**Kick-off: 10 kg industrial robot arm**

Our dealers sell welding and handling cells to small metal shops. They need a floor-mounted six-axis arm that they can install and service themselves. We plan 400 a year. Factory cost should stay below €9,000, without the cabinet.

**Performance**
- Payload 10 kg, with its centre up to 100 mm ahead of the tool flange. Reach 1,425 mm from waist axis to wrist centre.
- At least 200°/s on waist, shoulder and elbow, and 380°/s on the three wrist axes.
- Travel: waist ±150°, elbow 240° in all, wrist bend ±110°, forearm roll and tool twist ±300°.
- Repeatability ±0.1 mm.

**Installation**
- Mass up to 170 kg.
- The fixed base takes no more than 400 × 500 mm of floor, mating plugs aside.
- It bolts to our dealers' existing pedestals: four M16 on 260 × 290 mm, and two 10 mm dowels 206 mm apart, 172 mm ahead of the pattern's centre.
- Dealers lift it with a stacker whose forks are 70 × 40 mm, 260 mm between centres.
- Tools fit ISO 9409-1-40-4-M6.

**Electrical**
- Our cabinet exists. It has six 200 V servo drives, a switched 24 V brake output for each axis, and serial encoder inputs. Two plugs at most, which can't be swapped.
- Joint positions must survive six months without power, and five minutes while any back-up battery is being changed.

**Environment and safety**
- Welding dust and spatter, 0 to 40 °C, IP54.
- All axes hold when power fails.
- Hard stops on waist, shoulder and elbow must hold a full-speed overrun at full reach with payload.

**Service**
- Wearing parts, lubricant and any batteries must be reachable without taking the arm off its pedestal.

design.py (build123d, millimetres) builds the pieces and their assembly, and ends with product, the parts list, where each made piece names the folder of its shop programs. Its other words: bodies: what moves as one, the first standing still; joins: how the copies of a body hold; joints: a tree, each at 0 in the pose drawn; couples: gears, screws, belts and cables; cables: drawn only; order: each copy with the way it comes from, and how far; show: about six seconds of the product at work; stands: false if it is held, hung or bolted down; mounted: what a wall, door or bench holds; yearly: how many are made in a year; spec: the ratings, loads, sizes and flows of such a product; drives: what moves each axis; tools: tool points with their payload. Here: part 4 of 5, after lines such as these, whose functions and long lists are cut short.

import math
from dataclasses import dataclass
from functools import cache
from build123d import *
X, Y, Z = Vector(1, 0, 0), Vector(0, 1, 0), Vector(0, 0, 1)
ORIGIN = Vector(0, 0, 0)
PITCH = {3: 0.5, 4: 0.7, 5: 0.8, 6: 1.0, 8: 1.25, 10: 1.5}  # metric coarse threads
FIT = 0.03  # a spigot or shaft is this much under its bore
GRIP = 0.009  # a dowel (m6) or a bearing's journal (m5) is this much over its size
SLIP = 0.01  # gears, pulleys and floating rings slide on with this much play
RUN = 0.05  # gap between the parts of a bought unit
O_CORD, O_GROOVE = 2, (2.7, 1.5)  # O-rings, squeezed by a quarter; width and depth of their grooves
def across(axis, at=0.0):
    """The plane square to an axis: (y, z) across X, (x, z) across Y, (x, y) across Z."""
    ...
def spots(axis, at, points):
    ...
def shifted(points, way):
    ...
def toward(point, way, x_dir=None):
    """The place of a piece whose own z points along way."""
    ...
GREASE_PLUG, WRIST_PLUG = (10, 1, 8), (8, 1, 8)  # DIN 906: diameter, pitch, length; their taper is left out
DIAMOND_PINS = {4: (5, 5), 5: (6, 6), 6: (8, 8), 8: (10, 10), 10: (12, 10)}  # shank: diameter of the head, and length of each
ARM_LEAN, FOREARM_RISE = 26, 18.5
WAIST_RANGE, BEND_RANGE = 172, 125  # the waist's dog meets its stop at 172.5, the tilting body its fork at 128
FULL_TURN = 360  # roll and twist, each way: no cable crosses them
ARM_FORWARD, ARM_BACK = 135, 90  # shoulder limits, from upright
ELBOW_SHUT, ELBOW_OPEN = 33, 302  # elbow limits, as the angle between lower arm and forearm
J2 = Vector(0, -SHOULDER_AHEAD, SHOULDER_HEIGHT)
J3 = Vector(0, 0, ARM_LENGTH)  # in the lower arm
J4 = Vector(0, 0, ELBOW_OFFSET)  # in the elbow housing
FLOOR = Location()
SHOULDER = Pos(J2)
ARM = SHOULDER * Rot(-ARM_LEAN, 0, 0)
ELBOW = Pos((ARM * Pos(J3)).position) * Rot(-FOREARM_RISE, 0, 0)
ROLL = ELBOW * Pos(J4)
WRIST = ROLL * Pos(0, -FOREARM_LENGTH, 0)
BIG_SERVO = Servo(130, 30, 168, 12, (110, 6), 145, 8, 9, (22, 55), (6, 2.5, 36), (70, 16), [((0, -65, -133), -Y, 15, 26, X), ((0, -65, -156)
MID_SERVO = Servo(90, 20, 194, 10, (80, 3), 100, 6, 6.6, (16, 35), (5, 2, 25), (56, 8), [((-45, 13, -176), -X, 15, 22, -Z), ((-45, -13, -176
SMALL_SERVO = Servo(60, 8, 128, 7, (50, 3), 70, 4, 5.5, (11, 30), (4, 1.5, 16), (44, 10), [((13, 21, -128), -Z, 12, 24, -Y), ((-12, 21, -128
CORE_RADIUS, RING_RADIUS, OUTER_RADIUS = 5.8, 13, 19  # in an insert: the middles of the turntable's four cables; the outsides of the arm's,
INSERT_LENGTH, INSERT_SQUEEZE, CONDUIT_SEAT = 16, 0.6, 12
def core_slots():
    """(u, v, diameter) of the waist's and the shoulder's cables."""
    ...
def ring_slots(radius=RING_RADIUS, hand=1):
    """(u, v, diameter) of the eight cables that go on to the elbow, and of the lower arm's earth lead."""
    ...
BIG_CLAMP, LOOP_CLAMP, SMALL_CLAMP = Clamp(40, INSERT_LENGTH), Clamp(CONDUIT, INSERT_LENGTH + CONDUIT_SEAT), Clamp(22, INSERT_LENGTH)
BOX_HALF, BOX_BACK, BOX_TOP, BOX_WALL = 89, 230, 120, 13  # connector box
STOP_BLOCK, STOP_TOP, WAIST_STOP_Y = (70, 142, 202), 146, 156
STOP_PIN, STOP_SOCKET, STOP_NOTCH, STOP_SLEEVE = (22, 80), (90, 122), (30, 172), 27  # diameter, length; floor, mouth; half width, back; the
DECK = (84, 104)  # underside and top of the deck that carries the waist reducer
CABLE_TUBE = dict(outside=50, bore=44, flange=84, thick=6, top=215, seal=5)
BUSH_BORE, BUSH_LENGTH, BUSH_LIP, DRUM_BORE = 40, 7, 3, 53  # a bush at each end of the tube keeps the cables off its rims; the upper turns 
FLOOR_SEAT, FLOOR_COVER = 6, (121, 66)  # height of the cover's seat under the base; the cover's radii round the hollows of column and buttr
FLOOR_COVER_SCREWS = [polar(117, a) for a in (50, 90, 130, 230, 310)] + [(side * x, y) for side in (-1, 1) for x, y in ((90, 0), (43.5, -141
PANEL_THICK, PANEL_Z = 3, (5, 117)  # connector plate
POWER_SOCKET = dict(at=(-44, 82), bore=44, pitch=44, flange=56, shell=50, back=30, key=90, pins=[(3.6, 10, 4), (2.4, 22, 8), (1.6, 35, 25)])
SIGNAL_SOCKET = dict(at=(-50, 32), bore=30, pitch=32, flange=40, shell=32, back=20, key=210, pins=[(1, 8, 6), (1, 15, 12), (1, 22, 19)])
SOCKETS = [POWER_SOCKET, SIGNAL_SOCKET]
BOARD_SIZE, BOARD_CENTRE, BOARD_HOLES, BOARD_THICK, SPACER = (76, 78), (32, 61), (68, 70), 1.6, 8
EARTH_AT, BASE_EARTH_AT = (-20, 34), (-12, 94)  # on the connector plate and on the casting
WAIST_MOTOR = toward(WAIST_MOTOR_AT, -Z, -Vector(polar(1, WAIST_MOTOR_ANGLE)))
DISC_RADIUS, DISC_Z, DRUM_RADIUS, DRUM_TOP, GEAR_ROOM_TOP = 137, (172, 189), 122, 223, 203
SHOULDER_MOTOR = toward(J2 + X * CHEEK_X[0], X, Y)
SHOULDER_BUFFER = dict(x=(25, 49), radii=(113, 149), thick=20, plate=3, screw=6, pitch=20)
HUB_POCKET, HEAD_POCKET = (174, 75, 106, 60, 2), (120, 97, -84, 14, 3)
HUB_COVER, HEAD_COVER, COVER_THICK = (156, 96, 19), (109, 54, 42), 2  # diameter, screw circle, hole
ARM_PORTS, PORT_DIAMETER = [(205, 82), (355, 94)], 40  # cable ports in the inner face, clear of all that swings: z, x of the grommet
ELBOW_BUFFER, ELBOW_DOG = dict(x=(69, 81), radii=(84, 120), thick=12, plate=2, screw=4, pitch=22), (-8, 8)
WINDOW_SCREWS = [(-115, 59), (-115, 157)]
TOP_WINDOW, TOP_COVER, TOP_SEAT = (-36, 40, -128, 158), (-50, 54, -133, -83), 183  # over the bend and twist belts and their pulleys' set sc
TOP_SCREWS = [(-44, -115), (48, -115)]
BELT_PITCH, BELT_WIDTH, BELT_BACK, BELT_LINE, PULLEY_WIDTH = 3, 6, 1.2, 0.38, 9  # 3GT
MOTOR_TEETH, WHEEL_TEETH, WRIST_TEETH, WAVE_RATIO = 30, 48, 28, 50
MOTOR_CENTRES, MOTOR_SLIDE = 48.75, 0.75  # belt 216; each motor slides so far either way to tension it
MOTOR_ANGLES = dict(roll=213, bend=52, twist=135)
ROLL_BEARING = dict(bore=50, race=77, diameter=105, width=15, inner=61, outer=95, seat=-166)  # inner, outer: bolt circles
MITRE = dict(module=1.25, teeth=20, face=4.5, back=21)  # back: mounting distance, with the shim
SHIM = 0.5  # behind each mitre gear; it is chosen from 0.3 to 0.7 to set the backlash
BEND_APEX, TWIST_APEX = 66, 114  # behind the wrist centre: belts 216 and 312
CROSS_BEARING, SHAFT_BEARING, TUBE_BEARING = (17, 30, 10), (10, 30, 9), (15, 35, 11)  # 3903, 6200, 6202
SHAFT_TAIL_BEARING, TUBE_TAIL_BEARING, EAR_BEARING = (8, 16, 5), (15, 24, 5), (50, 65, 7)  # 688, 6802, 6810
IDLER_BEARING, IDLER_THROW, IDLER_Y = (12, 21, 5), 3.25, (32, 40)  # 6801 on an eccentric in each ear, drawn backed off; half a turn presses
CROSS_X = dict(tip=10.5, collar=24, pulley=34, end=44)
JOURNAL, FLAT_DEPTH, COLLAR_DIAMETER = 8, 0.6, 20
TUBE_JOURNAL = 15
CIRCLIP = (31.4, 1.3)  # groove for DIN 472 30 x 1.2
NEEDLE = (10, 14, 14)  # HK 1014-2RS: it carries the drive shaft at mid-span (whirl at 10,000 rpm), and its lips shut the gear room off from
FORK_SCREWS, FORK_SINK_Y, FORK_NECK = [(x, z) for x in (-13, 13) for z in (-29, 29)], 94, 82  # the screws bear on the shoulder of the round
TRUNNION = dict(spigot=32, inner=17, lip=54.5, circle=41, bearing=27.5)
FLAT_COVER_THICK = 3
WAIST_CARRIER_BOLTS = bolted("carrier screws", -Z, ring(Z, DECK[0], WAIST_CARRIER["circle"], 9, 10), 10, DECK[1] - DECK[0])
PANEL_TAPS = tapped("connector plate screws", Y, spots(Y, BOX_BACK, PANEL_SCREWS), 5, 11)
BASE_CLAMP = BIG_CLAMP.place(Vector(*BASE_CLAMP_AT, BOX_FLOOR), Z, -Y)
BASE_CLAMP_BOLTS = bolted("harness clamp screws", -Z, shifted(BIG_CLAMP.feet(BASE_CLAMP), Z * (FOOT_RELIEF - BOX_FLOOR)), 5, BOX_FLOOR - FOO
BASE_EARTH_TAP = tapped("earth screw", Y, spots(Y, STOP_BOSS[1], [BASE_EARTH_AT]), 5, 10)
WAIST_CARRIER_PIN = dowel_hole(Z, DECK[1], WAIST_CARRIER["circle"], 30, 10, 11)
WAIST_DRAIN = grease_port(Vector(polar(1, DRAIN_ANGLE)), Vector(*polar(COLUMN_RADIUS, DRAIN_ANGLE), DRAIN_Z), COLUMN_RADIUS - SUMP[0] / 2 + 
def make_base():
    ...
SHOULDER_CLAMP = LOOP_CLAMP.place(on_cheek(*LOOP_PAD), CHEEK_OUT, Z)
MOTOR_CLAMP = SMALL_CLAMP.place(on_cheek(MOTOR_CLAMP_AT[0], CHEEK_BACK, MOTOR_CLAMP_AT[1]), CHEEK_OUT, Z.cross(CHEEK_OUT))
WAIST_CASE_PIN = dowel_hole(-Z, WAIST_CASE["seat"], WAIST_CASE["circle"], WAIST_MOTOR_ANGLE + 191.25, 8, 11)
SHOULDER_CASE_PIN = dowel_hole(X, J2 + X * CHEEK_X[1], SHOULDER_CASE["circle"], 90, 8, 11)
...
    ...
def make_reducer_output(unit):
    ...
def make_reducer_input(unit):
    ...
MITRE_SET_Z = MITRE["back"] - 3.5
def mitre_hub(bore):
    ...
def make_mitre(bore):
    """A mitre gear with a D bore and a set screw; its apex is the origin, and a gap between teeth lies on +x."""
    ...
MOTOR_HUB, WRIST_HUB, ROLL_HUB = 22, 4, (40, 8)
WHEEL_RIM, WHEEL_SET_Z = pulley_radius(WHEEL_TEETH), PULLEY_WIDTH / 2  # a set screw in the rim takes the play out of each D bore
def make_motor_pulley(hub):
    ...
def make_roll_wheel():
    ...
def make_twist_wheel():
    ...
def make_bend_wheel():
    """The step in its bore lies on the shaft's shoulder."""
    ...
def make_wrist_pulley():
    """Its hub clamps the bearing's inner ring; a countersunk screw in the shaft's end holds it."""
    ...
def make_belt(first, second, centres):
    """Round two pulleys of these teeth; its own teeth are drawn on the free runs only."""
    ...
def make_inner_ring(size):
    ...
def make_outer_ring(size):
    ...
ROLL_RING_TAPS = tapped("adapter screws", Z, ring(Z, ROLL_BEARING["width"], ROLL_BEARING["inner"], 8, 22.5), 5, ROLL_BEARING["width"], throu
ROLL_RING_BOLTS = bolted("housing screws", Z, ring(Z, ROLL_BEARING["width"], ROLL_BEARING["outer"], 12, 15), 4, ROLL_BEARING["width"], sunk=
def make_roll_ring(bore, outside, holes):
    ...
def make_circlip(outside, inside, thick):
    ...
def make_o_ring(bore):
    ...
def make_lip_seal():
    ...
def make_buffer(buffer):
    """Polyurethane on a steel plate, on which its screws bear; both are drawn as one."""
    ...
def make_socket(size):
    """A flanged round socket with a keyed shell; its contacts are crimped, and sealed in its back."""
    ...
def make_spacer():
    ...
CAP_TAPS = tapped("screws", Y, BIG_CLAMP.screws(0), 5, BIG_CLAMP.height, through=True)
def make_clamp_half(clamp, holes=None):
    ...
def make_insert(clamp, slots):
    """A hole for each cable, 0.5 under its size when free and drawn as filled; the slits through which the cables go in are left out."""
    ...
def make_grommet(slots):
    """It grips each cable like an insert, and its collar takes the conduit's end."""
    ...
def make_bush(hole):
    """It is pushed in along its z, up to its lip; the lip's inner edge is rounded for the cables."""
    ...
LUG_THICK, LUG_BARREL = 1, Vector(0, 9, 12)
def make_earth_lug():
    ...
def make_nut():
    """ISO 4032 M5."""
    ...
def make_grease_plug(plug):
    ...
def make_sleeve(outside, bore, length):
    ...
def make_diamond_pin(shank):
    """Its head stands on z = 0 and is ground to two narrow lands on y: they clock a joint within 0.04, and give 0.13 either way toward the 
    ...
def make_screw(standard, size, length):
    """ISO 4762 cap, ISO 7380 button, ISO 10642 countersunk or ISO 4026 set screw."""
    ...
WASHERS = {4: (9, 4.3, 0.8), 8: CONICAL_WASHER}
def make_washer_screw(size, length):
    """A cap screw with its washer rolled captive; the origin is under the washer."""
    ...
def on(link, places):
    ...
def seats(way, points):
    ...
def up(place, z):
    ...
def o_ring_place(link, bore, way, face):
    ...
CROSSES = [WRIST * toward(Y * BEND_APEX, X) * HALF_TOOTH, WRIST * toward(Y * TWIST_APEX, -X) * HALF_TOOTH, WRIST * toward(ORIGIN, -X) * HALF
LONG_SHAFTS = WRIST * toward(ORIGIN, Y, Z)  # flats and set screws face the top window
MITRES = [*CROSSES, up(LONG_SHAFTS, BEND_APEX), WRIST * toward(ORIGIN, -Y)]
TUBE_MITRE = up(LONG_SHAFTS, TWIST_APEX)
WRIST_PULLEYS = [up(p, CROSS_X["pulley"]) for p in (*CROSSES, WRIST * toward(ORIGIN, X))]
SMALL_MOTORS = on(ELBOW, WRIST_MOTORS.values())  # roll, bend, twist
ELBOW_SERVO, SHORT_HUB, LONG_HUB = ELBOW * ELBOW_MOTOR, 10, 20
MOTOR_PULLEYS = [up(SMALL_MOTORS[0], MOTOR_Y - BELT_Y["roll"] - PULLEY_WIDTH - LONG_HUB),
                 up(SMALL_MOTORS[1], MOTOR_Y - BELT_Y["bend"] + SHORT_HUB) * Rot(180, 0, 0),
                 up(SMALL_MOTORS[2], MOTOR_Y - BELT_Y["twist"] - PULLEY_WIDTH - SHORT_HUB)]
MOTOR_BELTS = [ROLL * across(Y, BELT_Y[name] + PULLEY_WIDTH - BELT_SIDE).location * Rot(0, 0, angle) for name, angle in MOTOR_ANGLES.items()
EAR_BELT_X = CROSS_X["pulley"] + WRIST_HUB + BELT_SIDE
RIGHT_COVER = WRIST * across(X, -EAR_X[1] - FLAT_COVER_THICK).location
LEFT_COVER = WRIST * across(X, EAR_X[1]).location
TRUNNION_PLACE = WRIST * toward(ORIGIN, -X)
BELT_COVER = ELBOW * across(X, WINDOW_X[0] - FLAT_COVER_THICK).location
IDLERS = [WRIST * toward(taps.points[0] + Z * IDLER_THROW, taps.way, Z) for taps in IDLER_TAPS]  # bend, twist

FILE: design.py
SOCKET_PLACES = seats(Y, spots(Y, BOX_BACK + PANEL_THICK, [socket["at"] for socket in SOCKETS]))
TOP_COVER_PLACE, ROLL_RINGS = ELBOW * Pos(0, 0, TOP_SEAT), ROLL * toward(Y * ROLL_BEARING["seat"], -Y)
LOOP_CLAMPS, OVER = [SHOULDER_CLAMP, ELBOW * ELBOW_CLAMP], Rot(0, 0, 180)
LOOP_INSERTS = [up(place, side * CONDUIT_SEAT / 2) for place, side in zip(LOOP_CLAMPS, (-1, 1))]
GROMMETS = [ARM * toward(Vector(x, 0, z), X) for z, x in ARM_PORTS]
TOOTHED_WASHER = (10, 5.3, 0.6)  # DIN 6798 A, pressed flat; it bites into the bare metal under each earth lug
EARTH_SEATS = [PANEL * Pos(*EARTH_AT, PANEL_THICK), toward(BASE_EARTH_TAP.points[0], Y), ARM * toward(ARM_EARTH_TAP.points[0], -X)]  # plate, base, lower arm
EARTHS = [up(place, TOOTHED_WASHER[2]) for place in EARTH_SEATS]
WRIST_PLUGS = [WRIST * port.heads()[0] for port in FORK_GREASE + BODY_GREASE]
GREASE_PLUGS = [link * port.heads()[0] for link, port in ((FLOOR, WAIST_DRAIN), (FLOOR, WAIST_FILLER), (FLOOR, SHOULDER_VENT), (ARM, GREASE_TAPS[0]), (ARM, GREASE_TAPS[1]), (ELBOW, ELBOW_DRAIN))]


def across_face(link, hole, centre=ORIGIN):
    """The place of a diamond pin's middle, in the mouth of its hole; its x points away from what centres the joint."""
    return link * toward(hole.points[-1], hole.way, (hole.points[-1] - centre).project_to_plane(across(hole.way)))


DOWELS = {  # diamond pins: shank, grams, and for each copy its place, its body and the piece into which it is pressed
    "Waist dowel": (10, 11, [(across_face(FLOOR, WAIST_CARRIER_PIN), "base", "Base")]),
    "Main dowel": (8, 7, [(across_face(FLOOR, WAIST_CASE_PIN), "turntable", "Turntable"), (across_face(FLOOR, SHOULDER_CASE_PIN, J2), "turntable", "Turntable"),
                              (across_face(ARM, HUB_PIN), "lower arm", "Lower arm"), (across_face(ARM, HEAD_PIN, J3), "lower arm", "Lower arm")]),
    "Elbow dowel": (6, 3.5, [(across_face(ELBOW, ELBOW_CASE_PIN), "elbow housing", "Elbow housing")]),
    "Roll dowel": (5, 1.5, [(across_face(ROLL, ROLL_OUTPUT_PIN), "forearm", "Forearm adapter")]),
    "Fork dowel": (5, 1.5, [(across_face(WRIST, FORK_PIN), "forearm", "Forearm")]),
    "Wrist dowel": (4, 1, [(across_face(ELBOW, ROLL_CASE_PIN, J4), "elbow housing", "Elbow housing"), (across_face(ADAPTER_PLACE, ADAPTER_PINS[1]), "forearm", "Forearm adapter"),
                               (across_face(WRIST, BEND_CASE_PIN), "forearm", "Wrist fork"), (across_face(WRIST, BEND_OUTPUT_PIN), "tilting body", "Tilting body"),
                               (across_face(WRIST, TWIST_CASE_PIN), "tilting body", "Tilting body"), (across_face(WRIST, TWIST_OUTPUT_PIN), "flange", "Tool flange"),
                               (across_face(ELBOW, PLATE_PINS, PLATE_PINS.points[0]), "elbow housing", "Elbow housing")])}

O_RINGS = {  # bore, places, bodies
    "Waist case O-ring": (WAIST_REDUCER.case_ring[0], [o_ring_place(FLOOR, *WAIST_REDUCER.case_ring)], ["turntable"]),
    "Waist carrier O-ring": (WAIST_REDUCER.output_ring[0], [o_ring_place(FLOOR, *WAIST_REDUCER.output_ring)], ["base"]),
    "Cable tube O-ring": (round(CABLE_TUBE_GROOVE[0]), [Pos(0, 0, DECK[0] + CABLE_TUBE["seal"])], ["base"]),
    "Shoulder case O-ring": (SHOULDER_REDUCER.case_ring[0], [o_ring_place(SHOULDER, *SHOULDER_REDUCER.case_ring)], ["turntable"]),
    "Shoulder carrier O-ring": (SHOULDER_REDUCER.output_ring[0], [o_ring_place(ARM, *SHOULDER_REDUCER.output_ring)], ["lower arm"]),
    "Elbow case O-ring": (ELBOW_REDUCER.case_ring[0], [o_ring_place(ELBOW, *ELBOW_REDUCER.case_ring)], ["elbow housing"]),
    "Elbow carrier O-ring": (ELBOW_REDUCER.output_ring[0], [o_ring_place(ARM * Pos(J3), *ELBOW_REDUCER.output_ring)], ["lower arm"]),
    "Shoulder motor O-ring": (BIG_SERVO.pilot[0] + 3, [o_ring_place(SHOULDER_MOTOR, 0, Z, ORIGIN)], ["turntable"]),
    "Motor O-ring": (MID_SERVO.pilot[0] + 3, [o_ring_place(p, 0, Z, ORIGIN) for p in (WAIST_MOTOR, ELBOW_SERVO)], ["turntable", "elbow housing"])}


def motor_screws(servo, place):
    return on(place, seats(-Z, shifted(servo.bolts(FLOOR), Z * -servo.flange)))


def clamp_screws(clamp, place):
    return on(place, seats(Y, clamp.screws(clamp.height)))


def buffer_screws(buffer, places):
    return [ARM * place * Pos(p) for place in places for p in buffer_holes(buffer, buffer["plate"])]


def set_screw(place, z, tip, length):
    return place * toward(Vector(tip + length, 0, z), X)


SCREWS = {  # standard, size, length, places, body (or one for each)
    "Waist carrier screw": ("ISO4762", 10, 35, WAIST_CARRIER_BOLTS.heads(), "base"),
    "Cable tube screw": ("ISO4762", 5, 14, on(Pos(0, 0, DECK[0]), CABLE_TUBE_BOLTS.heads()), "base"),
    "Connector plate screw": ("ISO4762", 5, 12, seats(Y, shifted(PANEL_TAPS.points, Y * PANEL_THICK)), "base"),
    "Socket screw": ("ISO4762", 3, 6, seats(Y, spots(Y, BOX_BACK + PANEL_THICK + 3, SOCKET_SCREWS)), "base"),
    "Earth screw": ("ISO4762", 5, 12, on(PANEL, seats(-Z, spots(Z, 0, [EARTH_AT]))), "base"),
    "Bonding screw": ("ISO4762", 5, 10, [up(place, LUG_THICK) for place in EARTHS[1:]], ["base", "lower arm"]),
    "Battery cover screw": ("ISO4762", 3, 6, on(BATTERY_COVER, seats(-Z, spots(Z, 0, HATCH_POINTS))), "base"),
    "Base clamp screw": ("ISO4762", 5, 50, BASE_CLAMP_BOLTS.heads(), "base"),
    "Floor cover screw": ("ISO7380", 3, 6, seats(-Z, spots(Z, FLOOR_SEAT - COVER_THICK, FLOOR_COVER_SCREWS)), "base"),
    "Board screw": ("ISO4762", 3, 6, on(BOARD, seats(Z, spots(Z, BOARD_THICK, BOARD_POINTS))), "base"),
    "Waist case screw": ("ISO4762", 8, 35, WAIST_REDUCER.case_bolts.heads()[1:], "turntable"),
    "Centre gear screw": ("ISO4762", 5, 16, on(CENTRE_GEAR, GEAR_BOLTS.heads()), "centre gear"),
    "Pinion set screw": ("ISO4026", 5, 6, [set_screw(PINION, PINION_SET.points[0].Z, PINION_KEY_TOP, 6)], "waist rotor"),
    "Waist motor screw": ("ISO4762", 6, 20, motor_screws(MID_SERVO, WAIST_MOTOR), "turntable"),
    "Guide screw": ("ISO4762", 6, 14, GUIDE_BOLTS.heads(), "turntable"),
    "Clamp screw": ("ISO4762", 5, 50, [head for place in LOOP_CLAMPS for head in clamp_screws(LOOP_CLAMP, place)], ["turntable"] * 2 + ["elbow housing"] * 2),
    "Motor clamp screw": ("ISO4762", 5, 40, clamp_screws(SMALL_CLAMP, MOTOR_CLAMP), "turntable"),
    "Shoulder buffer screw": ("ISO4762", 6, 14, buffer_screws(SHOULDER_BUFFER, SHOULDER_BUFFERS), "lower arm"),
    "Elbow buffer screw": ("ISO4762", 4, 8, buffer_screws(ELBOW_BUFFER, ELBOW_BUFFERS), "lower arm"),
    "Shoulder draw screw": ("ISO4762", 6, 70, [SHOULDER * toward(X * SHOULDER_REDUCER.input[-1][2], X)], "shoulder rotor"),
    "Elbow draw screw": ("ISO4762", 5, 45, [ELBOW * toward(X * ELBOW_REDUCER.input[-1][2], X)], "elbow rotor"),
    "Shoulder case screw": ("ISO4762", 8, 50, on(SHOULDER, SHOULDER_REDUCER.case_bolts.heads()), "turntable"),
    "Shoulder motor screw": ("ISO4762", 8, 25, motor_screws(BIG_SERVO, SHOULDER_MOTOR), "turntable"),
    "Shoulder carrier screw": ("DIN6900", 8, 25, on(ARM, HUB_BOLTS.heads()), "lower arm"),
    "Elbow carrier screw": ("DIN6900", 8, 25, on(ARM, HEAD_BOLTS.heads()), "lower arm"),
    "Hub cover screw": ("ISO7380", 4, 8, on(ARM, seats(X, shifted(HUB_COVER_TAPS.points + HEAD_COVER_TAPS.points, X * COVER_THICK))), "lower arm"),
    "Elbow case screw": ("ISO4762", 6, 25, on(ELBOW, ELBOW_REDUCER.case_bolts.heads()), "elbow housing"),
    "Elbow motor screw": ("ISO4762", 6, 20, motor_screws(MID_SERVO, ELBOW_SERVO), "elbow housing"),
    "Roll case screw": ("ISO4762", 4, 16, on(ROLL, ROLL_REDUCER.case_bolts.heads()), "elbow housing"),
    "Motor plate screw": ("ISO4762", 4, 12, on(ELBOW, MOTOR_PLATE_BOLTS.heads()), "elbow housing"),
    "Wrist motor screw": ("DIN6900", 4, 16, [seat for place in SMALL_MOTORS for seat in motor_screws(SMALL_SERVO, place)], "elbow housing"),
    "Roll bearing screw": ("ISO4762", 4, 20, on(ROLL_RINGS, ROLL_RING_BOLTS.heads()), "elbow housing"),
    "Top cover screw": ("ISO7380", 3, 8, on(TOP_COVER_PLACE, seats(Z, spots(Z, FLAT_COVER_THICK, TOP_SCREWS))), "elbow housing"),
    "Belt cover screw": ("ISO7380", 3, 8, on(BELT_COVER, seats(-Z, spots(Z, 0, WINDOW_SCREWS))), "elbow housing"),
    "Pulley set screw": ("ISO4026", 3, 4, [set_screw(p, 5, SMALL_SERVO.shaft[0] / 2 + SMALL_SERVO.key[1], 4) for p in MOTOR_PULLEYS], ["roll rotor", "bend rotor", "twist rotor"]),
    "Wheel set screw": ("ISO4026", 4, 5, [set_screw(LONG_SHAFTS, WHEEL_Y["roll"] - ROLL_HUB[1] / 2, ROLL_SLEEVE / 2 - FLAT_DEPTH, 5)], "roll input"),
    "Shaft pulley screw": ("ISO4026", 4, 10, [set_screw(LONG_SHAFTS, WHEEL_Y["bend"] + WHEEL_SET_Z, SHAFT_BEARING[0] / 2 - FLAT_DEPTH, 10)], "drive shaft"),
    "Tube pulley screw": ("ISO4026", 3, 8, [set_screw(LONG_SHAFTS, WHEEL_Y["twist"] + WHEEL_SET_Z, TUBE_JOURNAL / 2 - FLAT_DEPTH, 8)], "drive tube"),
    "Adapter screw": ("ISO4762", 5, 25, on(ADAPTER_PLACE, ADAPTER_BOLTS.heads()), "forearm"),
    "Adapter ring screw": ("ISO4762", 5, 20, on(ADAPTER_PLACE, ADAPTER_RING_BOLTS.heads()), "forearm"),
    "Root screw": ("ISO4762", 4, 20, on(WRIST, ROOT_BOLTS.heads()), "forearm"),
    "Fork screw": ("ISO4762", 6, 70, on(WRIST, seats(-Y, spots(Y, FORK_SINK_Y, FORK_SCREWS))), "forearm"),
    "Bend case screw": ("ISO4762", 4, 12, on(WRIST, BEND_REDUCER.case_bolts.heads()), "forearm"),
    "Idler screw": ("ISO7380", 3, 12, [place * ECCENTRIC_HOLES[0].heads()[0] for place in IDLERS], "forearm"),
    "Stepped cover screw": ("ISO4762", 3, 12, on(LEFT_COVER, STEPPED_BOLTS.heads()), "forearm"),
    "Pulley lid screw": ("ISO7380", 3, 8, on(LEFT_COVER, seats(Z, spots(Z, COVER_THICK, LID_POINTS))), "forearm"),
    "Collar screw": ("ISO7380", 3, 8, on(WRIST, COLLAR_BOLT.heads()), "forearm"),
    "Disc screw": ("ISO10642", 6, 12, on(FLANGE_DISC, DISC_BOLT.heads()), "flange"),
    "Flat cover screw": ("ISO7380", 3, 10, on(RIGHT_COVER, seats(-Z, spots(Z, 0, RIGHT_COVER_POINTS))), "forearm"),
    "Mitre set screw": ("ISO4026", 3, 4, [set_screw(p, MITRE_SET_Z, JOURNAL / 2 - FLAT_DEPTH, 4) for p in MITRES], ["bend cross shaft", "twist cross shaft", "twist axle", "drive shaft", "twist input"]),
    "Tube set screw": ("ISO4026", 3, 3, [set_screw(TUBE_MITRE, MITRE_SET_Z, TUBE_JOURNAL / 2 - FLAT_DEPTH, 3)], "drive tube"),
    "Pulley screw": ("ISO10642", 4, 10, [up(p, WRIST_HUB + PULLEY_WIDTH) for p in WRIST_PULLEYS], ["bend cross shaft", "twist cross shaft", "twist axle", "bend input"]),
    "Bend output screw": ("ISO4762", 4, 35, on(WRIST, BODY_BOLTS.heads()), "tilting body"),
    "Trunnion screw": ("ISO4762", 3, 20, on(TRUNNION_PLACE, TRUNNION_BOLTS.heads()), "tilting body"),
    "Twist case screw": ("ISO4762", 4, 20, on(WRIST, TWIST_REDUCER.case_bolts.heads()), "tilting body"),
    "Flange screw": ("ISO4762", 4, 12, on(FLANGE, FLANGE_BOLTS.heads()), "flange")}


def screws(name):
    standard, size, length, places, _ = SCREWS[name]
    return copies(places, make_washer_screw(size, length) if standard == "DIN6900" else make_screw(standard, size, length))


def dowels(name):
    shank, _, pins = DOWELS[name]
    return copies([place for place, *_ in pins], make_diamond_pin(shank))


def o_rings(name):
    return [place * make_o_ring(O_RINGS[name][0]) for place in O_RINGS[name][1]]


def copies(places, piece):
    return [place * piece for place in places]


if __name__ == "__main__":
    assembly = Compound(children=[
        FLOOR * make_base(),  # Base-1
        PANEL * make_connector_plate(),  # Connector plate-1
        BATTERY_COVER * make_battery_cover(),  # Battery cover-1
        BOARD * make_battery_board(),  # Battery board-1
        *copies(on(BATTERY_COVER, SPACER_THREADS.heads()), make_spacer()),  # Spacer
        *copies(EARTH_SEATS, make_sleeve(*TOOTHED_WASHER)),  # Toothed washer
        *copies(EARTHS, make_earth_lug()),  # Earth lug
        up(EARTHS[0], LUG_THICK) * make_nut(),  # Earth nut-1
        BASE_CLAMP * make_clamp_half(BIG_CLAMP),  # Base clamp-1
        BASE_CLAMP * OVER * make_clamp_half(BIG_CLAMP, CAP_TAPS),  # Base clamp cap-1
        BASE_CLAMP * make_insert(BIG_CLAMP, core_slots() + ring_slots(OUTER_RADIUS)),  # Base insert-1
        *copies(GREASE_PLUGS, make_grease_plug(GREASE_PLUG)),  # Grease plug
        *copies(WRIST_PLUGS, make_grease_plug(WRIST_PLUG)),  # Wrist grease plug
        SOCKET_PLACES[0] * make_socket(POWER_SOCKET),  # Power socket-1
        SOCKET_PLACES[1] * make_socket(SIGNAL_SOCKET),  # Signal socket-1
        Pos(0, 0, DECK[0]) * make_cable_tube(),  # Cable tube-1
        Pos(0, 0, DECK[0] - CABLE_TUBE["thick"]) * make_bush(CABLE_TUBE["bore"]),  # Tube bush-1
        toward(Z * (DRUM_TOP + 1), -Z) * make_bush(DRUM_BORE),  # Turntable bush-1
        Pos(0, 0, FLOOR_SEAT - COVER_THICK) * make_floor_cover(),  # Floor cover-1
        Pos(0, WAIST_STOP_Y, STOP_SOCKET[0]) * make_stop_pin(),  # Stop pin-1
        Pos(0, WAIST_STOP_Y, STOP_SOCKET[1]) * make_sleeve(STOP_SLEEVE, STOP_PIN[0] - 0.4, STOP_SOCKET[0] + STOP_PIN[1] - STOP_SOCKET[1]),  # Stop sleeve-1
        FLOOR * make_reducer_case(WAIST_REDUCER),  # Waist reducer case-1
        FLOOR * make_reducer_output(WAIST_REDUCER),  # Waist reducer carrier-1
        FLOOR * make_reducer_input(WAIST_REDUCER),  # Waist reducer input-1
        CENTRE_GEAR * make_centre_gear(),  # Centre gear-1
        PINION * make_waist_pinion(),  # Waist pinion-1
        FLOOR * make_turntable(),  # Turntable-1
        Pos(0, 0, GEAR_ROOM_TOP) * make_lip_seal(),  # Lip seal-1
        *copies([WAIST_MOTOR, ELBOW_SERVO], make_servo(MID_SERVO)),  # Servo 750 W
        *copies([WAIST_MOTOR, ELBOW_SERVO], make_rotor(MID_SERVO)),  # Rotor 750 W
        FLOOR * make_cable_guide(),  # Cable guide-1
        *copies([place * turn for place in LOOP_CLAMPS for turn in (FLOOR, OVER)], make_clamp_half(LOOP_CLAMP)),  # Cable clamp
        LOOP_INSERTS[0] * make_insert(LOOP_CLAMP, ring_slots()),  # Shoulder insert-1
        LOOP_INSERTS[1] * make_insert(LOOP_CLAMP, ring_slots()[:-1]),  # Elbow insert-1
        *copies([MOTOR_CLAMP, MOTOR_CLAMP * OVER], make_clamp_half(SMALL_CLAMP)),  # Motor clamp
        MOTOR_CLAMP * make_insert(SMALL_CLAMP, core_slots()),  # Motor insert-1
        *copies(on(ARM, SHOULDER_BUFFERS), make_buffer(SHOULDER_BUFFER)),  # Shoulder buffer
        SHOULDER * make_reducer_case(SHOULDER_REDUCER),  # Shoulder reducer case-1
        ARM * make_reducer_output(SHOULDER_REDUCER),  # Shoulder reducer carrier-1
        SHOULDER * make_reducer_input(SHOULDER_REDUCER),  # Shoulder reducer input-1
        SHOULDER_MOTOR * make_servo(BIG_SERVO),  # Servo 1500 W-1
        SHOULDER_MOTOR * make_rotor(BIG_SERVO),  # Rotor 1500 W-1
        ARM * make_lower_arm(),  # Lower arm-1
        ARM * toward(X * HUB_POCKET[1], X) * make_shoulder_cover(),  # Shoulder cover-1
        ARM * toward(J3 + X * HEAD_POCKET[1], X) * make_elbow_cover(),  # Elbow cover-1
        GROMMETS[0] * make_grommet(ring_slots()),  # Shoulder grommet-1
        GROMMETS[1] * make_grommet(ring_slots(hand=-1)[:-1]),  # Grommet-1
        ELBOW * make_reducer_case(ELBOW_REDUCER),  # Elbow reducer case-1
        ARM * Pos(J3) * make_reducer_output(ELBOW_REDUCER),  # Elbow reducer carrier-1
        ELBOW * make_reducer_input(ELBOW_REDUCER),  # Elbow reducer input-1
        ELBOW * make_elbow_housing(),  # Elbow housing-1
        *copies(on(ARM, ELBOW_BUFFERS), make_buffer(ELBOW_BUFFER)),  # Elbow buffer
        ELBOW * make_motor_plate(),  # Motor plate-1
        ELBOW * toward(PLATE_PINS.points[0] - Y * 6, Y) * make_sleeve(4 + GRIP, 0, 12),  # Plate dowel-1
        *copies(SMALL_MOTORS, make_servo(SMALL_SERVO, sealed=False)),  # Servo 200 W
        *copies(SMALL_MOTORS, make_rotor(SMALL_SERVO)),  # Rotor 200 W
        TOP_COVER_PLACE * make_top_cover(),  # Top cover-1
        BELT_COVER * make_belt_cover(),  # Belt cover-1
        MOTOR_PULLEYS[0] * make_motor_pulley(LONG_HUB),  # Long motor pulley-1
        *copies(MOTOR_PULLEYS[1:], make_motor_pulley(SHORT_HUB)),  # Motor pulley
        *copies(MOTOR_BELTS, make_belt(WHEEL_TEETH, MOTOR_TEETH, MOTOR_CENTRES)),  # Motor belt
        up(LONG_SHAFTS, WHEEL_Y["roll"]) * make_roll_wheel(),  # Roll pulley-1
        up(LONG_SHAFTS, WHEEL_Y["twist"]) * make_twist_wheel(),  # Tube pulley-1
        up(LONG_SHAFTS, WHEEL_Y["bend"]) * make_bend_wheel(),  # Shaft pulley-1
        ROLL * make_reducer_case(ROLL_REDUCER),  # Roll reducer case-1
        ROLL * make_reducer_output(ROLL_REDUCER),  # Roll reducer output-1
        ROLL * make_reducer_input(ROLL_REDUCER),  # Roll reducer input-1
        ROLL_RINGS * make_roll_ring(ROLL_BEARING["bore"], ROLL_BEARING["race"], ROLL_RING_TAPS),  # Roll bearing inner-1
        ROLL_RINGS * make_roll_ring(ROLL_BEARING["race"] + 2 * RUN, ROLL_BEARING["diameter"] - SLIP, ROLL_RING_BOLTS),  # Roll bearing outer-1
        ADAPTER_PLACE * make_forearm_adapter(),  # Forearm adapter-1
        WRIST * make_forearm(),  # Forearm-1
        WRIST * make_root_collar(),  # Root collar-1
        *dowels("Fork dowel"),  # Fork dowel
        WRIST * make_wrist_fork(),  # Wrist fork-1
        LONG_SHAFTS * make_drive_shaft(),  # Drive shaft-1
        up(LONG_SHAFTS, LAP_Y - NEEDLE[2]) * make_sleeve(NEEDLE[1], NEEDLE[0] + FIT, NEEDLE[2]),  # Needle bearing-1
        LONG_SHAFTS * make_drive_tube(),  # Drive tube-1
        LONG_SHAFTS * make_tube_tail(),  # Tube tail-1
        up(LONG_SHAFTS, SHAFT_SEAT_Y) * make_inner_ring(SHAFT_BEARING),  # Shaft bearing inner-1
        up(LONG_SHAFTS, SHAFT_SEAT_Y) * make_outer_ring(SHAFT_BEARING),  # Shaft bearing outer-1
        up(LONG_SHAFTS, PLATE_Y) * make_inner_ring(SHAFT_TAIL_BEARING),  # Shaft tail bearing inner-1
        up(LONG_SHAFTS, PLATE_Y) * make_outer_ring(SHAFT_TAIL_BEARING),  # Shaft tail bearing outer-1
        up(LONG_SHAFTS, TUBE_SEAT_Y) * make_inner_ring(TUBE_BEARING),  # Tube bearing inner-1
        up(LONG_SHAFTS, TUBE_SEAT_Y) * make_outer_ring(TUBE_BEARING),  # Tube bearing outer-1
        up(LONG_SHAFTS, TUBE_TAIL_Y) * make_inner_ring(TUBE_TAIL_BEARING),  # Tube tail bearing inner-1
        up(LONG_SHAFTS, TUBE_TAIL_Y) * make_outer_ring(TUBE_TAIL_BEARING),  # Tube tail bearing outer-1
        up(LONG_SHAFTS, SHAFT_CLIP_Y) * make_circlip(13.2, SHAFT_GROOVE[0], 1),  # Shaft circlip-1
        up(LONG_SHAFTS, TUBE_CLIP_Y) * make_circlip(18.7, TUBE_GROOVE[0], 1),  # Tube circlip-1
        *copies([up(p, CROSS_X["pulley"]) for p in CROSSES] + [up(LONG_SHAFTS, SHAFT_CLIP_Y)], make_circlip(CIRCLIP[0], 26, 1.2)),  # Bore circlip
        *copies(CROSSES, make_cross_shaft()),  # Cross shaft
        *copies([up(p, CROSS_X["collar"]) for p in CROSSES], make_inner_ring(CROSS_BEARING)),  # Cross bearing inner
        *copies([up(p, CROSS_X["collar"]) for p in CROSSES], make_outer_ring(CROSS_BEARING)),  # Cross bearing outer
        *copies(MITRES, make_mitre(JOURNAL)),  # Mitre gear
        TUBE_MITRE * make_mitre(TUBE_JOURNAL),  # Tube mitre gear-1

        *copies([up(p, MITRE["back"] - SHIM) for p in MITRES], make_sleeve(14, JOURNAL + 0.1, SHIM)),  # Gear shim
        up(TUBE_MITRE, MITRE["back"] - SHIM) * make_sleeve(21, TUBE_JOURNAL + 0.1, SHIM),  # Tube gear shim-1
        *copies(WRIST_PULLEYS, make_wrist_pulley()),  # Wrist pulley
        WRIST * across(X, EAR_BELT_X).location * make_belt(WRIST_TEETH, WRIST_TEETH, BEND_APEX),  # Bend belt-1
        WRIST * across(X, -EAR_BELT_X - BELT_WIDTH).location * make_belt(WRIST_TEETH, WRIST_TEETH, TWIST_APEX),  # Twist belt-1
        *copies(IDLERS, make_eccentric()),  # Eccentric
        *copies([up(p, IDLER_FOOT[1]) for p in IDLERS], make_inner_ring(IDLER_BEARING)),  # Idler bearing inner
        *copies([up(p, IDLER_FOOT[1]) for p in IDLERS], make_outer_ring(IDLER_BEARING)),  # Idler bearing outer
        WRIST * make_reducer_case(BEND_REDUCER),  # Bend reducer case-1
        WRIST * make_reducer_output(BEND_REDUCER),  # Bend reducer output-1
        WRIST * make_reducer_input(BEND_REDUCER),  # Bend reducer input-1
        LEFT_COVER * make_stepped_cover(),  # Stepped cover-1
        LEFT_COVER * make_pulley_lid(),  # Pulley lid-1
        RIGHT_COVER * make_flat_cover(),  # Flat cover-1
        WRIST * make_tilting_body(),  # Tilting body-1
        TRUNNION_PLACE * make_trunnion(),  # Trunnion-1
        up(TRUNNION_PLACE, TRUNNION["bearing"]) * make_inner_ring(EAR_BEARING),  # Ear bearing inner-1
        up(TRUNNION_PLACE, TRUNNION["bearing"]) * make_outer_ring(EAR_BEARING),  # Ear bearing outer-1
        WRIST * make_reducer_case(TWIST_REDUCER),  # Twist reducer case-1
        WRIST * make_reducer_output(TWIST_REDUCER),  # Twist reducer output-1
        WRIST * make_reducer_input(TWIST_REDUCER),  # Twist reducer input-1
        FLANGE * make_tool_flange(),  # Tool flange-1
        FLANGE_DISC * make_flange_disc(),  # Flange disc-1
        *o_rings("Waist case O-ring"),  # Waist case O-ring
        *o_rings("Waist carrier O-ring"),  # Waist carrier O-ring
        *o_rings("Cable tube O-ring"),  # Cable tube O-ring
        *o_rings("Shoulder case O-ring"),  # Shoulder case O-ring
        *o_rings("Shoulder carrier O-ring"),  # Shoulder carrier O-ring
        *o_rings("Elbow case O-ring"),  # Elbow case O-ring
        *o_rings("Elbow carrier O-ring"),  # Elbow carrier O-ring
        *o_rings("Shoulder motor O-ring"),  # Shoulder motor O-ring
        *o_rings("Motor O-ring"),  # Motor O-ring
        *screws("Waist carrier screw"),  # Waist carrier screw
        *screws("Cable tube screw"),  # Cable tube screw
        *screws("Connector plate screw"),  # Connector plate screw
        *screws("Socket screw"),  # Socket screw
        *screws("Earth screw"),  # Earth screw
        *screws("Battery cover screw"),  # Battery cover screw
        *screws("Base clamp screw"),  # Base clamp screw
        *screws("Floor cover screw"),  # Floor cover screw
        *screws("Board screw"),  # Board screw
        *screws("Waist case screw"),  # Waist case screw
        *screws("Centre gear screw"),  # Centre gear screw
        *screws("Pinion set screw"),  # Pinion set screw
        *screws("Waist motor screw"),  # Waist motor screw
        *screws("Guide screw"),  # Guide screw
        *screws("Clamp screw"),  # Clamp screw
        *screws("Shoulder case screw"),  # Shoulder case screw
        *screws("Shoulder motor screw"),  # Shoulder motor screw
        *screws("Shoulder carrier screw"),  # Shoulder carrier screw
        *screws("Elbow carrier screw"),  # Elbow carrier screw
        *screws("Hub cover screw"),  # Hub cover screw
        *screws("Elbow case screw"),  # Elbow case screw
        *screws("Elbow motor screw"),  # Elbow motor screw
        *screws("Roll case screw"),  # Roll case screw
        *screws("Motor plate screw"),  # Motor plate screw
        *screws("Wrist motor screw"),  # Wrist motor screw
        *screws("Belt cover screw"),  # Belt cover screw
        *screws("Pulley set screw"),  # Pulley set screw
        *screws("Wheel set screw"),  # Wheel set screw
        *screws("Adapter screw"),  # Adapter screw
        *screws("Root screw"),  # Root screw
        *screws("Fork screw"),  # Fork screw
        *screws("Bend case screw"),  # Bend case screw
        *screws("Idler screw"),  # Idler screw
        *screws("Stepped cover screw"),  # Stepped cover screw
        *screws("Flat cover screw"),  # Flat cover screw
        *screws("Mitre set screw"),  # Mitre set screw
        *screws("Tube set screw"),  # Tube set screw
        *screws("Pulley screw"),  # Pulley screw
        *screws("Bend output screw"),  # Bend output screw
        *screws("Trunnion screw"),  # Trunnion screw
        *screws("Twist case screw"),  # Twist case screw
        *screws("Flange screw"),  # Flange screw
        *screws("Bonding screw"),  # Bonding screw
        *screws("Motor clamp screw"),  # Motor clamp screw
        *screws("Shoulder buffer screw"),  # Shoulder buffer screw
        *screws("Elbow buffer screw"),  # Elbow buffer screw
        *screws("Shoulder draw screw"),  # Shoulder draw screw
        *screws("Elbow draw screw"),  # Elbow draw screw
        *screws("Roll bearing screw"),  # Roll bearing screw
        *screws("Top cover screw"),  # Top cover screw
        *screws("Shaft pulley screw"),  # Shaft pulley screw
        *screws("Tube pulley screw"),  # Tube pulley screw
        *screws("Adapter ring screw"),  # Adapter ring screw
        *screws("Pulley lid screw"),  # Pulley lid screw
        *screws("Collar screw"),  # Collar screw
        *screws("Disc screw"),  # Disc screw
        *dowels("Waist dowel"),  # Waist dowel
        *dowels("Main dowel"),  # Main dowel
        *dowels("Elbow dowel"),  # Elbow dowel
        *dowels("Roll dowel"),  # Roll dowel
        *dowels("Wrist dowel"),  # Wrist dowel
    ])


# ---------------------------------------------------------------- product

WHITE, BLACK = "white paint", "black paint"
PLATED = ["Hub cover screw", "Stepped cover screw", "Pulley lid screw", "Flat cover screw", "Collar screw", "Disc screw", "Elbow case screw"]  # screws in the open


def made(name, material, finish):
    return {name: {"folder": name.lower().replace(" ", "_"), "material": material, "finish": finish}}


def unit(bought, finish, **parts):
    """The parts of one bought unit: name=(grams, tapped holes)."""
    return {name.replace("_", " "): {"bought": bought, "material": "steel", "finish": finish if k == 0 else "steel", "grams": grams, **({"threads": taps.threads()} if taps else {})}
            for k, (name, (grams, taps)) in enumerate(parts.items())}


def bearing(name, bought, grams=None):
    return {f"{name} {ring}": {"bought": bought, **({"material": "steel", "finish": "steel", "grams": grams / 2} if grams else {})} for ring in ("inner", "outer")}


def radial_thread(size, z, inner, outer):
    return [{"male": False, "d": size, "pitch": PITCH[size], "from": [outer, 0, z], "to": [inner, 0, z]}]


def stud(size, length):
    return [{"male": True, "d": size, "pitch": PITCH[size], "from": [0, 0, 0], "to": [0, 0, -length]}]


def pulley(text, grams, threads=None):
    return {"bought": f"timing pulley 3GT, {text}", "material": "aluminium", "finish": "aluminium", "grams": grams, **({"threads": threads} if threads else {})}


def belt(length):
    return {"bought": f"timing belt {length}-3GT-6", "material": "rubber", "finish": "black rubber", "grams": 4}


def stock(bought, material, finish, grams, threads=None):
    return {"bought": bought, "material": material, "finish": finish, "grams": grams, **({"threads": threads} if threads else {})}


def rubber(bought, grams):
    return stock(bought, "rubber NBR", "black rubber", grams)


def taper_plug(plug, grams):
    d, pitch, length = plug
    return stock(f"taper plug DIN 906 M{d} x {pitch}", "steel", "zinc steel", grams, [{**stud(d, length)[0], "pitch": pitch}])


def screw(standard, size, length):
    if standard != "DIN6900":
        return {"bought": f"{standard} M{size}x{length}"}
    return stock(f"socket cap screw M{size}x{length} with captive washer {WASHERS[size][0]}, DIN 6900", "steel", "blackened steel", {4: 2.5, 8: 17}[size], stud(size, length - WASHERS[size][2]))


def circlip(text):
    return {"bought": f"circlip {text}", "material": "spring steel", "finish": "blackened steel", "flexible": True}


# The A356 castings are heat-treated to T6 before they are machined, and their gear rooms are sealed with resin; the programs leave both out
# No gear room has a vent, so each keeps an air space: the mitre gears' rooms are half filled with a weighed dose of synthetic gear grease NLGI 00 through their
# upper plugs, and drained through their lower ones; the cycloidal reducers' rooms are filled to nine tenths
# Pulleys and mitre gears are stock parts that their seller bores and turns to order.
# The cross, tube and ear bearings are tight on both rings, and have clearance C3
# All ball bearings are sealed on both sides, every screw is set in thread-locker, and covers, housing joints and the heads of the base clamp's screws lie on liquid gasket; none of it is drawn
PIECES = {
    **made("Base", "cast iron", WHITE), **made("Turntable", "ductile iron", WHITE), **made("Lower arm", "aluminium A356", WHITE),
    **made("Elbow housing", "aluminium A356", WHITE), **made("Forearm", "aluminium A356", WHITE), **made("Wrist fork", "aluminium A356", WHITE),
    **made("Tilting body", "aluminium A356", WHITE), **made("Connector plate", "mild steel S235", WHITE), **made("Battery board", "FR4", "green plastic"),
    **made("Cable tube", "steel C45", "blackened steel"), **made("Centre gear", "alloy steel 42CrMo4", "steel"), **made("Waist pinion", "alloy steel 42CrMo4", "steel"),
    **made("Cable guide", "mild steel S235", WHITE), **made("Shoulder cover", "aluminium 5052-H32", WHITE), **made("Elbow cover", "aluminium 5052-H32", WHITE),
    **made("Motor plate", "aluminium 6061-T6", WHITE), **made("Forearm adapter", "aluminium 6061-T6", "aluminium"), **made("Drive shaft", "hardened shaft steel", "steel"),
    **made("Drive tube", "steel C45", "steel"), **made("Cross shaft", "steel C45", "steel"), **made("Trunnion", "steel C45", "steel"),
    **made("Stepped cover", "aluminium 6061-T6", WHITE), **made("Flat cover", "aluminium 5052-H32", WHITE), **made("Tool flange", "steel C45", "steel"),
    **made("Battery cover", "mild steel S235", WHITE), **made("Belt cover", "aluminium 5052-H32", WHITE), **made("Eccentric", "steel C45", "steel"),
    **made("Floor cover", "aluminium 5052-H32", WHITE),
    **made("Top cover", "aluminium 5052-H32", WHITE), **made("Tube tail", "steel C45", "steel"), **made("Stop pin", "structural steel S355", "blackened steel"),
    **made("Root collar", "aluminium 6061-T6", WHITE), **made("Pulley lid", "aluminium 5052-H32", WHITE), **made("Flange disc", "aluminium 6061-T6", "grey paint"),
    **unit("AC servo motor 200 V 1500 W 4.8 N m with 24 V brake and absolute encoder", BLACK, Servo_1500_W=(6900, None), Rotor_1500_W=(1900, BIG_SERVO.end_tap)),
    **unit("AC servo motor 200 V 750 W 2.4 N m with 24 V brake and absolute encoder", BLACK, Servo_750_W=(3300, None), Rotor_750_W=(800, MID_SERVO.end_tap)),
    **unit("AC servo motor 200 V 200 W 0.64 N m with 24 V brake and absolute encoder", BLACK, Servo_200_W=(1150, None), Rotor_200_W=(250, None)),
    **unit("hollow cycloidal reducer 35.75:1, 490 N m, case 238", "light grey paint", Waist_reducer_case=(6200, None), Waist_reducer_carrier=(7600, WAIST_REDUCER.output_taps), Waist_reducer_input=(800, SLEEVE_TAPS)),
    **unit("cycloidal reducer 121:1, 780 N m, case 216", BLACK, Shoulder_reducer_case=(4800, None), Shoulder_reducer_carrier=(7700, SHOULDER_REDUCER.output_taps), Shoulder_reducer_input=(500, None)),
    **unit("cycloidal reducer 121:1, 412 N m, case 159", WHITE, Elbow_reducer_case=(2200, None), Elbow_reducer_carrier=(3900, ELBOW_REDUCER.output_taps), Elbow_reducer_input=(200, None)),
    **unit("hollow strain wave reducer 50:1, 39 N m, size 25, without output bearing", "steel", Roll_reducer_case=(340, None), Roll_reducer_output=(200, ROLL_REDUCER.output_taps), Roll_reducer_input=(300, None)),
    **unit("sealed crossed-roller bearing with mounting holes, 50 x 105 x 15", "steel", Roll_bearing_inner=(295, ROLL_RING_TAPS), Roll_bearing_outer=(430, None)),
    **unit("flat strain wave reducer 50:1, 27 N m, size 25", "steel", Bend_reducer_case=(340, IDLER_TAPS[0]), Bend_reducer_output=(340, BEND_REDUCER.output_taps), Bend_reducer_input=(30, BEND_END_TAP)),
    **unit("strain wave reducer with input shaft 50:1, 25 N m, size 20", WHITE, Twist_reducer_case=(520, None), Twist_reducer_output=(260, TWIST_REDUCER.output_taps), Twist_reducer_input=(90, None)),
    **bearing("Shaft bearing", "BEARING 6200"), **bearing("Shaft tail bearing", "BEARING 688"), **bearing("Tube bearing", "BEARING 6202"), **bearing("Tube tail bearing", "BEARING 6802"),
    **bearing("Idler bearing", "BEARING 6801"), **bearing("Cross bearing", "double-row ball bearing 3903-2RS C3, 17 x 30 x 10", 26), **bearing("Ear bearing", "thin ball bearing 61810-2RS C3, 50 x 65 x 7", 52),
    **{name: {"bought": f"mitre gear, module 1.25, 20 teeth, D bore {bore}, hardened", "material": "steel", "finish": "blackened steel", "grams": 20,
              "threads": radial_thread(3, MITRE_SET_Z, bore / 2 - FLAT_DEPTH + SLIP, mitre_hub(bore) / 2)} for name, bore in (("Mitre gear", JOURNAL), ("Tube mitre gear", TUBE_JOURNAL))},
    "Motor pulley": pulley("30 teeth, keyed bore 11", 20, radial_thread(3, 5, 7.3, MOTOR_HUB / 2)),
    "Long motor pulley": pulley("30 teeth, keyed bore 11, long hub", 27, radial_thread(3, 5, 7.3, MOTOR_HUB / 2)),
    "Roll pulley": pulley("48 teeth, bore 30", 35, radial_thread(4, -ROLL_HUB[1] / 2, ROLL_SLEEVE / 2, ROLL_HUB[0] / 2)),
    "Tube pulley": pulley("48 teeth, D bore 15", 35, radial_thread(3, WHEEL_SET_Z, TUBE_JOURNAL / 2 - FLAT_DEPTH + SLIP, WHEEL_RIM)),
    "Shaft pulley": pulley("48 teeth, D bore 10", 37, radial_thread(4, WHEEL_SET_Z, SHAFT_BEARING[0] / 2 - FLAT_DEPTH + SLIP, WHEEL_RIM)),
    "Wrist pulley": pulley("28 teeth, D bore 8", 15),
    "Motor belt": belt(216), "Bend belt": belt(216), "Twist belt": belt(312),
    "Bore circlip": circlip("DIN 472 30 x 1.2"), "Shaft circlip": circlip("DIN 471 10 x 1"), "Tube circlip": circlip("DIN 471 15 x 1"),
    "Plate dowel": {"bought": "ISO2338 4x12"},
    "Lip seal": {"bought": "shaft seal DIN 3760 50 x 65 x 8, NBR", "material": "rubber NBR", "finish": "black rubber", "grams": 18},
    "Needle bearing": stock("drawn cup needle bearing HK 1014-2RS, 10 x 14 x 14", "steel", "steel", 5),
    "Gear shim": stock("shim DIN 988 8 x 14 x 0.5", "steel", "steel", 0.4), "Tube gear shim": stock("shim DIN 988 15 x 21 x 0.5", "steel", "steel", 0.7),
    "Grease plug": taper_plug(GREASE_PLUG, 4), "Wrist grease plug": taper_plug(WRIST_PLUG, 2.5),
    "Stop sleeve": stock("polyurethane sleeve 27 x 21.6 x 48, 90 Shore A", "TPU", "black plastic", 12),
    "Shoulder buffer": stock("polyurethane buffer 36 x 24 x 20 on a steel plate, 90 Shore A", "TPU", "light grey plastic", 32),
    "Elbow buffer": stock("polyurethane buffer 36 x 12 x 12 on a steel plate, 90 Shore A", "TPU", "light grey plastic", 11),
    "Earth nut": {"bought": "ISO4032 M5"}, "Toothed washer": stock("toothed washer DIN 6798 A 5.3", "steel", "zinc steel", 0.3),
    "Earth lug": stock("angled ring terminal M5 for 2.5 to 6 mm2", "copper", "copper", 2),
    "Power socket": stock("flanged round socket, shell 50, keyed, 37 crimped poles, 500 V: 4 of 40 A, 8 of 23 A and 25 of 13 A", "aluminium", "aluminium", 190),
    "Signal socket": stock("flanged round socket, shell 32, keyed, 37 crimped poles, 60 V 5 A", "aluminium", "aluminium", 60),
    "Base clamp": stock("half of a block clamp, bore 40", "aluminium", "aluminium", 35),
    "Base clamp cap": stock("half of a block clamp, bore 40, tapped M5", "aluminium", "aluminium", 35, CAP_TAPS.threads()),
    "Cable clamp": stock("half of a block clamp, bore 28.5, ribbed for corrugated conduit", "aluminium", "black paint", 44), "Motor clamp": stock("half of a block clamp, bore 22", "aluminium", "black paint", 18),
    "Base insert": rubber("slit clamp insert 40 for 13 cables", 15), "Shoulder insert": rubber("slit clamp insert 28.5 for 9 cables", 12),
    "Elbow insert": rubber("slit clamp insert 28.5 for 8 cables", 12), "Motor insert": rubber("slit clamp insert 22 for 4 cables", 4),
    "Shoulder grommet": rubber("slit grommet for a hole of 40, 9 cables and a conduit of 28.5", 30), "Grommet": rubber("slit grommet for a hole of 40, 8 cables and a conduit of 28.5", 30),
    "Tube bush": stock("cable bush 40 for a hole of 44", "PA6", "black plastic", 4), "Turntable bush": stock("cable bush 40 for a hole of 53", "PA6", "black plastic", 13),
    "Spacer": {"bought": "hexagon spacer M3 x 8, male and female", "material": "brass", "finish": "brass", "grams": 2,
               "threads": stud(3, PANEL_THICK) + [{"male": False, "d": 3, "pitch": 0.5, "from": [0, 0, SPACER], "to": [0, 0, 2]}]},
    **{name: stock(f"shouldered diamond locating pin, shank {d} m6, head {DIAMOND_PINS[d][0]}, hardened", "steel", "steel", grams) for name, (d, grams, _) in DOWELS.items()},
    **{name: {"bought": f"ORING {bore}x{O_CORD}"} for name, (bore, *_) in O_RINGS.items()},
    **{name: screw(*row[:3]) | ({"finish": "zinc steel"} if name in PLATED else {}) for name, row in SCREWS.items()}}


def all_of(name, first=1, last=None):
    count = len(SCREWS[name][3]) if name in SCREWS else last
    return [f"{name}-{k}" for k in range(first, (last or count) + 1)]


def one(*names):
    return [name if name.rpartition("-")[2].isdigit() else f"{name}-1" for name in names]


BODIES = {
    "base": one("Base", "Connector plate", "Battery board", "Power socket", "Signal socket", "Cable tube", "Tube bush", "Stop pin", "Stop sleeve", "Waist reducer carrier", "Battery cover",
                "Earth nut", "Base clamp", "Base clamp cap", "Base insert", "Grease plug", "Floor cover") + all_of("Spacer", 1, 4) + all_of("Earth lug", 1, 2) + all_of("Toothed washer", 1, 2),
    "turntable": one("Turntable", "Waist reducer case", "Lip seal", "Turntable bush", "Servo 750 W", "Cable guide", "Shoulder insert", "Motor insert", "Shoulder reducer case", "Servo 1500 W")
    + all_of("Cable clamp", 1, 2) + all_of("Motor clamp", 1, 2) + all_of("Grease plug", 2, 3),
    "centre gear": one("Centre gear", "Waist reducer input"),
    "waist rotor": one("Rotor 750 W", "Waist pinion"),
    "shoulder rotor": one("Rotor 1500 W", "Shoulder reducer input"),
    "lower arm": one("Lower arm", "Shoulder reducer carrier", "Elbow reducer carrier", "Shoulder cover", "Elbow cover", "Shoulder grommet", "Grommet", "Earth lug-3", "Toothed washer-3")
    + all_of("Shoulder buffer", 1, 2) + all_of("Elbow buffer", 1, 2) + all_of("Grease plug", 4, 5),
    "elbow housing": one("Elbow housing", "Elbow reducer case", "Servo 750 W-2", "Motor plate", "Plate dowel", "Roll reducer case", "Roll bearing outer", "Shaft tail bearing outer",
                         "Belt cover", "Top cover", "Elbow insert", "Grease plug-6") + all_of("Cable clamp", 3, 4) + all_of("Servo 200 W", 1, 3) + all_of("Motor belt", 1, 3),
    "elbow rotor": one("Rotor 750 W-2", "Elbow reducer input"),
    "roll input": one("Roll reducer input", "Roll pulley", "Tube tail bearing outer"),
    "roll rotor": one("Rotor 200 W-1", "Long motor pulley"),
    "bend rotor": one("Rotor 200 W-2", "Motor pulley-1"),
    "twist rotor": one("Rotor 200 W-3", "Motor pulley-2"),
    "forearm": one("Forearm", "Forearm adapter", "Roll reducer output", "Roll bearing inner", "Wrist fork", "Shaft bearing outer", "Tube bearing outer", "Cross bearing outer-1",
                   "Cross bearing outer-2", "Bore circlip-1", "Bore circlip-2", "Bore circlip-4", "Bend reducer case", "Ear bearing outer", "Bend belt", "Twist belt", "Stepped cover", "Flat cover",
                   "Root collar", "Pulley lid")
    + all_of("Eccentric", 1, 2) + all_of("Idler bearing inner", 1, 2) + all_of("Wrist grease plug", 1, 4),
    "bend idler": one("Idler bearing outer-1"),
    "twist idler": one("Idler bearing outer-2"),
    "drive shaft": one("Drive shaft", "Mitre gear-4", "Shaft bearing inner", "Shaft tail bearing inner", "Shaft circlip", "Shaft pulley", "Gear shim-4"),
    "drive tube": one("Drive tube", "Tube tail", "Needle bearing", "Tube mitre gear", "Tube gear shim", "Tube bearing inner", "Tube tail bearing inner", "Tube circlip", "Tube pulley"),
    **{body: [f"{name}-{k}" for name in ("Cross shaft", "Mitre gear", "Gear shim", "Cross bearing inner", "Wrist pulley")] for k, body in enumerate(("bend cross shaft", "twist cross shaft", "twist axle"), 1)},
    "bend input": one("Bend reducer input", "Wrist pulley-4"),
    "tilting body": one("Tilting body", "Bend reducer output", "Trunnion", "Ear bearing inner", "Cross bearing outer-3", "Bore circlip-3", "Twist reducer case") + all_of("Wrist grease plug", 5, 6),
    "twist input": one("Twist reducer input", "Mitre gear-5", "Gear shim-5"),
    "flange": one("Tool flange", "Flange disc", "Twist reducer output")}
for name, (*_, places, bodies) in {**SCREWS, **O_RINGS}.items():
    for k in range(len(places)):
        BODIES[bodies if isinstance(bodies, str) else bodies[k]].append(f"{name}-{k + 1}")
DOWEL_SEATS = [(f"{name}-{k}", body, piece) for name, (*_, pins) in DOWELS.items() for k, (_, body, piece) in enumerate(pins, 1)]
for name, body, _ in DOWEL_SEATS:
    BODIES[body].append(name)


def point(link, *at):
    return [round(v, 4) for v in (link * Pos(*at)).position]


def way(link, direction):
    return [round(v, 6) for v in (link * Pos(direction)).position - link.position]


def hinge(name, carrier, moves, link, at, axis, limits=None):
    return {"name": name, "type": "hinge", "on": carrier, "moves": moves, "at": point(link, at), "axis": way(link, axis), **({"range": limits} if limits else {})}


ELBOW_ANGLE = 90 - ARM_LEAN + FOREARM_RISE
JOINTS = [
    hinge("waist", "base", "turntable", FLOOR, Z * 145, Z, [-WAIST_RANGE, WAIST_RANGE]),
    hinge("shoulder", "turntable", "lower arm", SHOULDER, X * 35, X, [ARM_LEAN - ARM_BACK, ARM_LEAN + ARM_FORWARD]),
    hinge("elbow", "lower arm", "elbow housing", ELBOW, X * 60, -X, [ELBOW_SHUT - ELBOW_ANGLE, ELBOW_OPEN - ELBOW_ANGLE]),
    hinge("roll", "elbow housing", "forearm", ROLL, Y * (ROLL_BEARING["seat"] - ROLL_BEARING["width"] / 2), -Y, [-FULL_TURN, FULL_TURN]),
    hinge("bend", "forearm", "tilting body", WRIST, ORIGIN, X, [-BEND_RANGE, BEND_RANGE]),
    hinge("twist", "tilting body", "flange", WRIST, Y * -94, -Y, [-FULL_TURN, FULL_TURN]),
    hinge("centre gear", "turntable", "centre gear", FLOOR, Z * 150, Z),
    hinge("waist rotor", "turntable", "waist rotor", WAIST_MOTOR, Z * -60, -Z),
    hinge("shoulder rotor", "turntable", "shoulder rotor", SHOULDER_MOTOR, Z * -60, Z),
    hinge("elbow rotor", "elbow housing", "elbow rotor", ELBOW_SERVO, Z * -60, -Z),
    hinge("roll input", "elbow housing", "roll input", ROLL, Y * -154, -Y),
    *[hinge(f"{name} rotor", "elbow housing", f"{name} rotor", place, Z * -40, Z if name == "roll" else -Z) for name, place in zip(MOTOR_ANGLES, SMALL_MOTORS)],
    hinge("bend input", "forearm", "bend input", WRIST, X * 35, X),
    hinge("bend cross shaft", "forearm", "bend cross shaft", CROSSES[0], Z * 35, Z),
    hinge("drive shaft", "forearm", "drive shaft", LONG_SHAFTS, Z * (SHAFT_SEAT_Y + 4), Z),
    hinge("twist input", "tilting body", "twist input", WRIST, Y * -79, -Y),
    hinge("twist axle", "tilting body", "twist axle", CROSSES[2], Z * 35, Z),
    hinge("twist cross shaft", "forearm", "twist cross shaft", CROSSES[1], Z * 35, Z),
    hinge("drive tube", "forearm", "drive tube", LONG_SHAFTS, Z * (TUBE_SEAT_Y + 5), Z),
    *[hinge(f"{name} idler", "forearm", f"{name} idler", place, Z * (IDLER_HEIGHT - 2), Z) for name, place in zip(("bend", "twist"), IDLERS)]]


def geared(follows, drive, ratio, *between, **more):
    return {"follows": follows, "drive": drive, "ratio": ratio, "between": one(*between), **more}


def belted(follows, drive, first, second, band):
    return {"follows": follows, "drive": drive, "between": one(first, second), "belt": band}
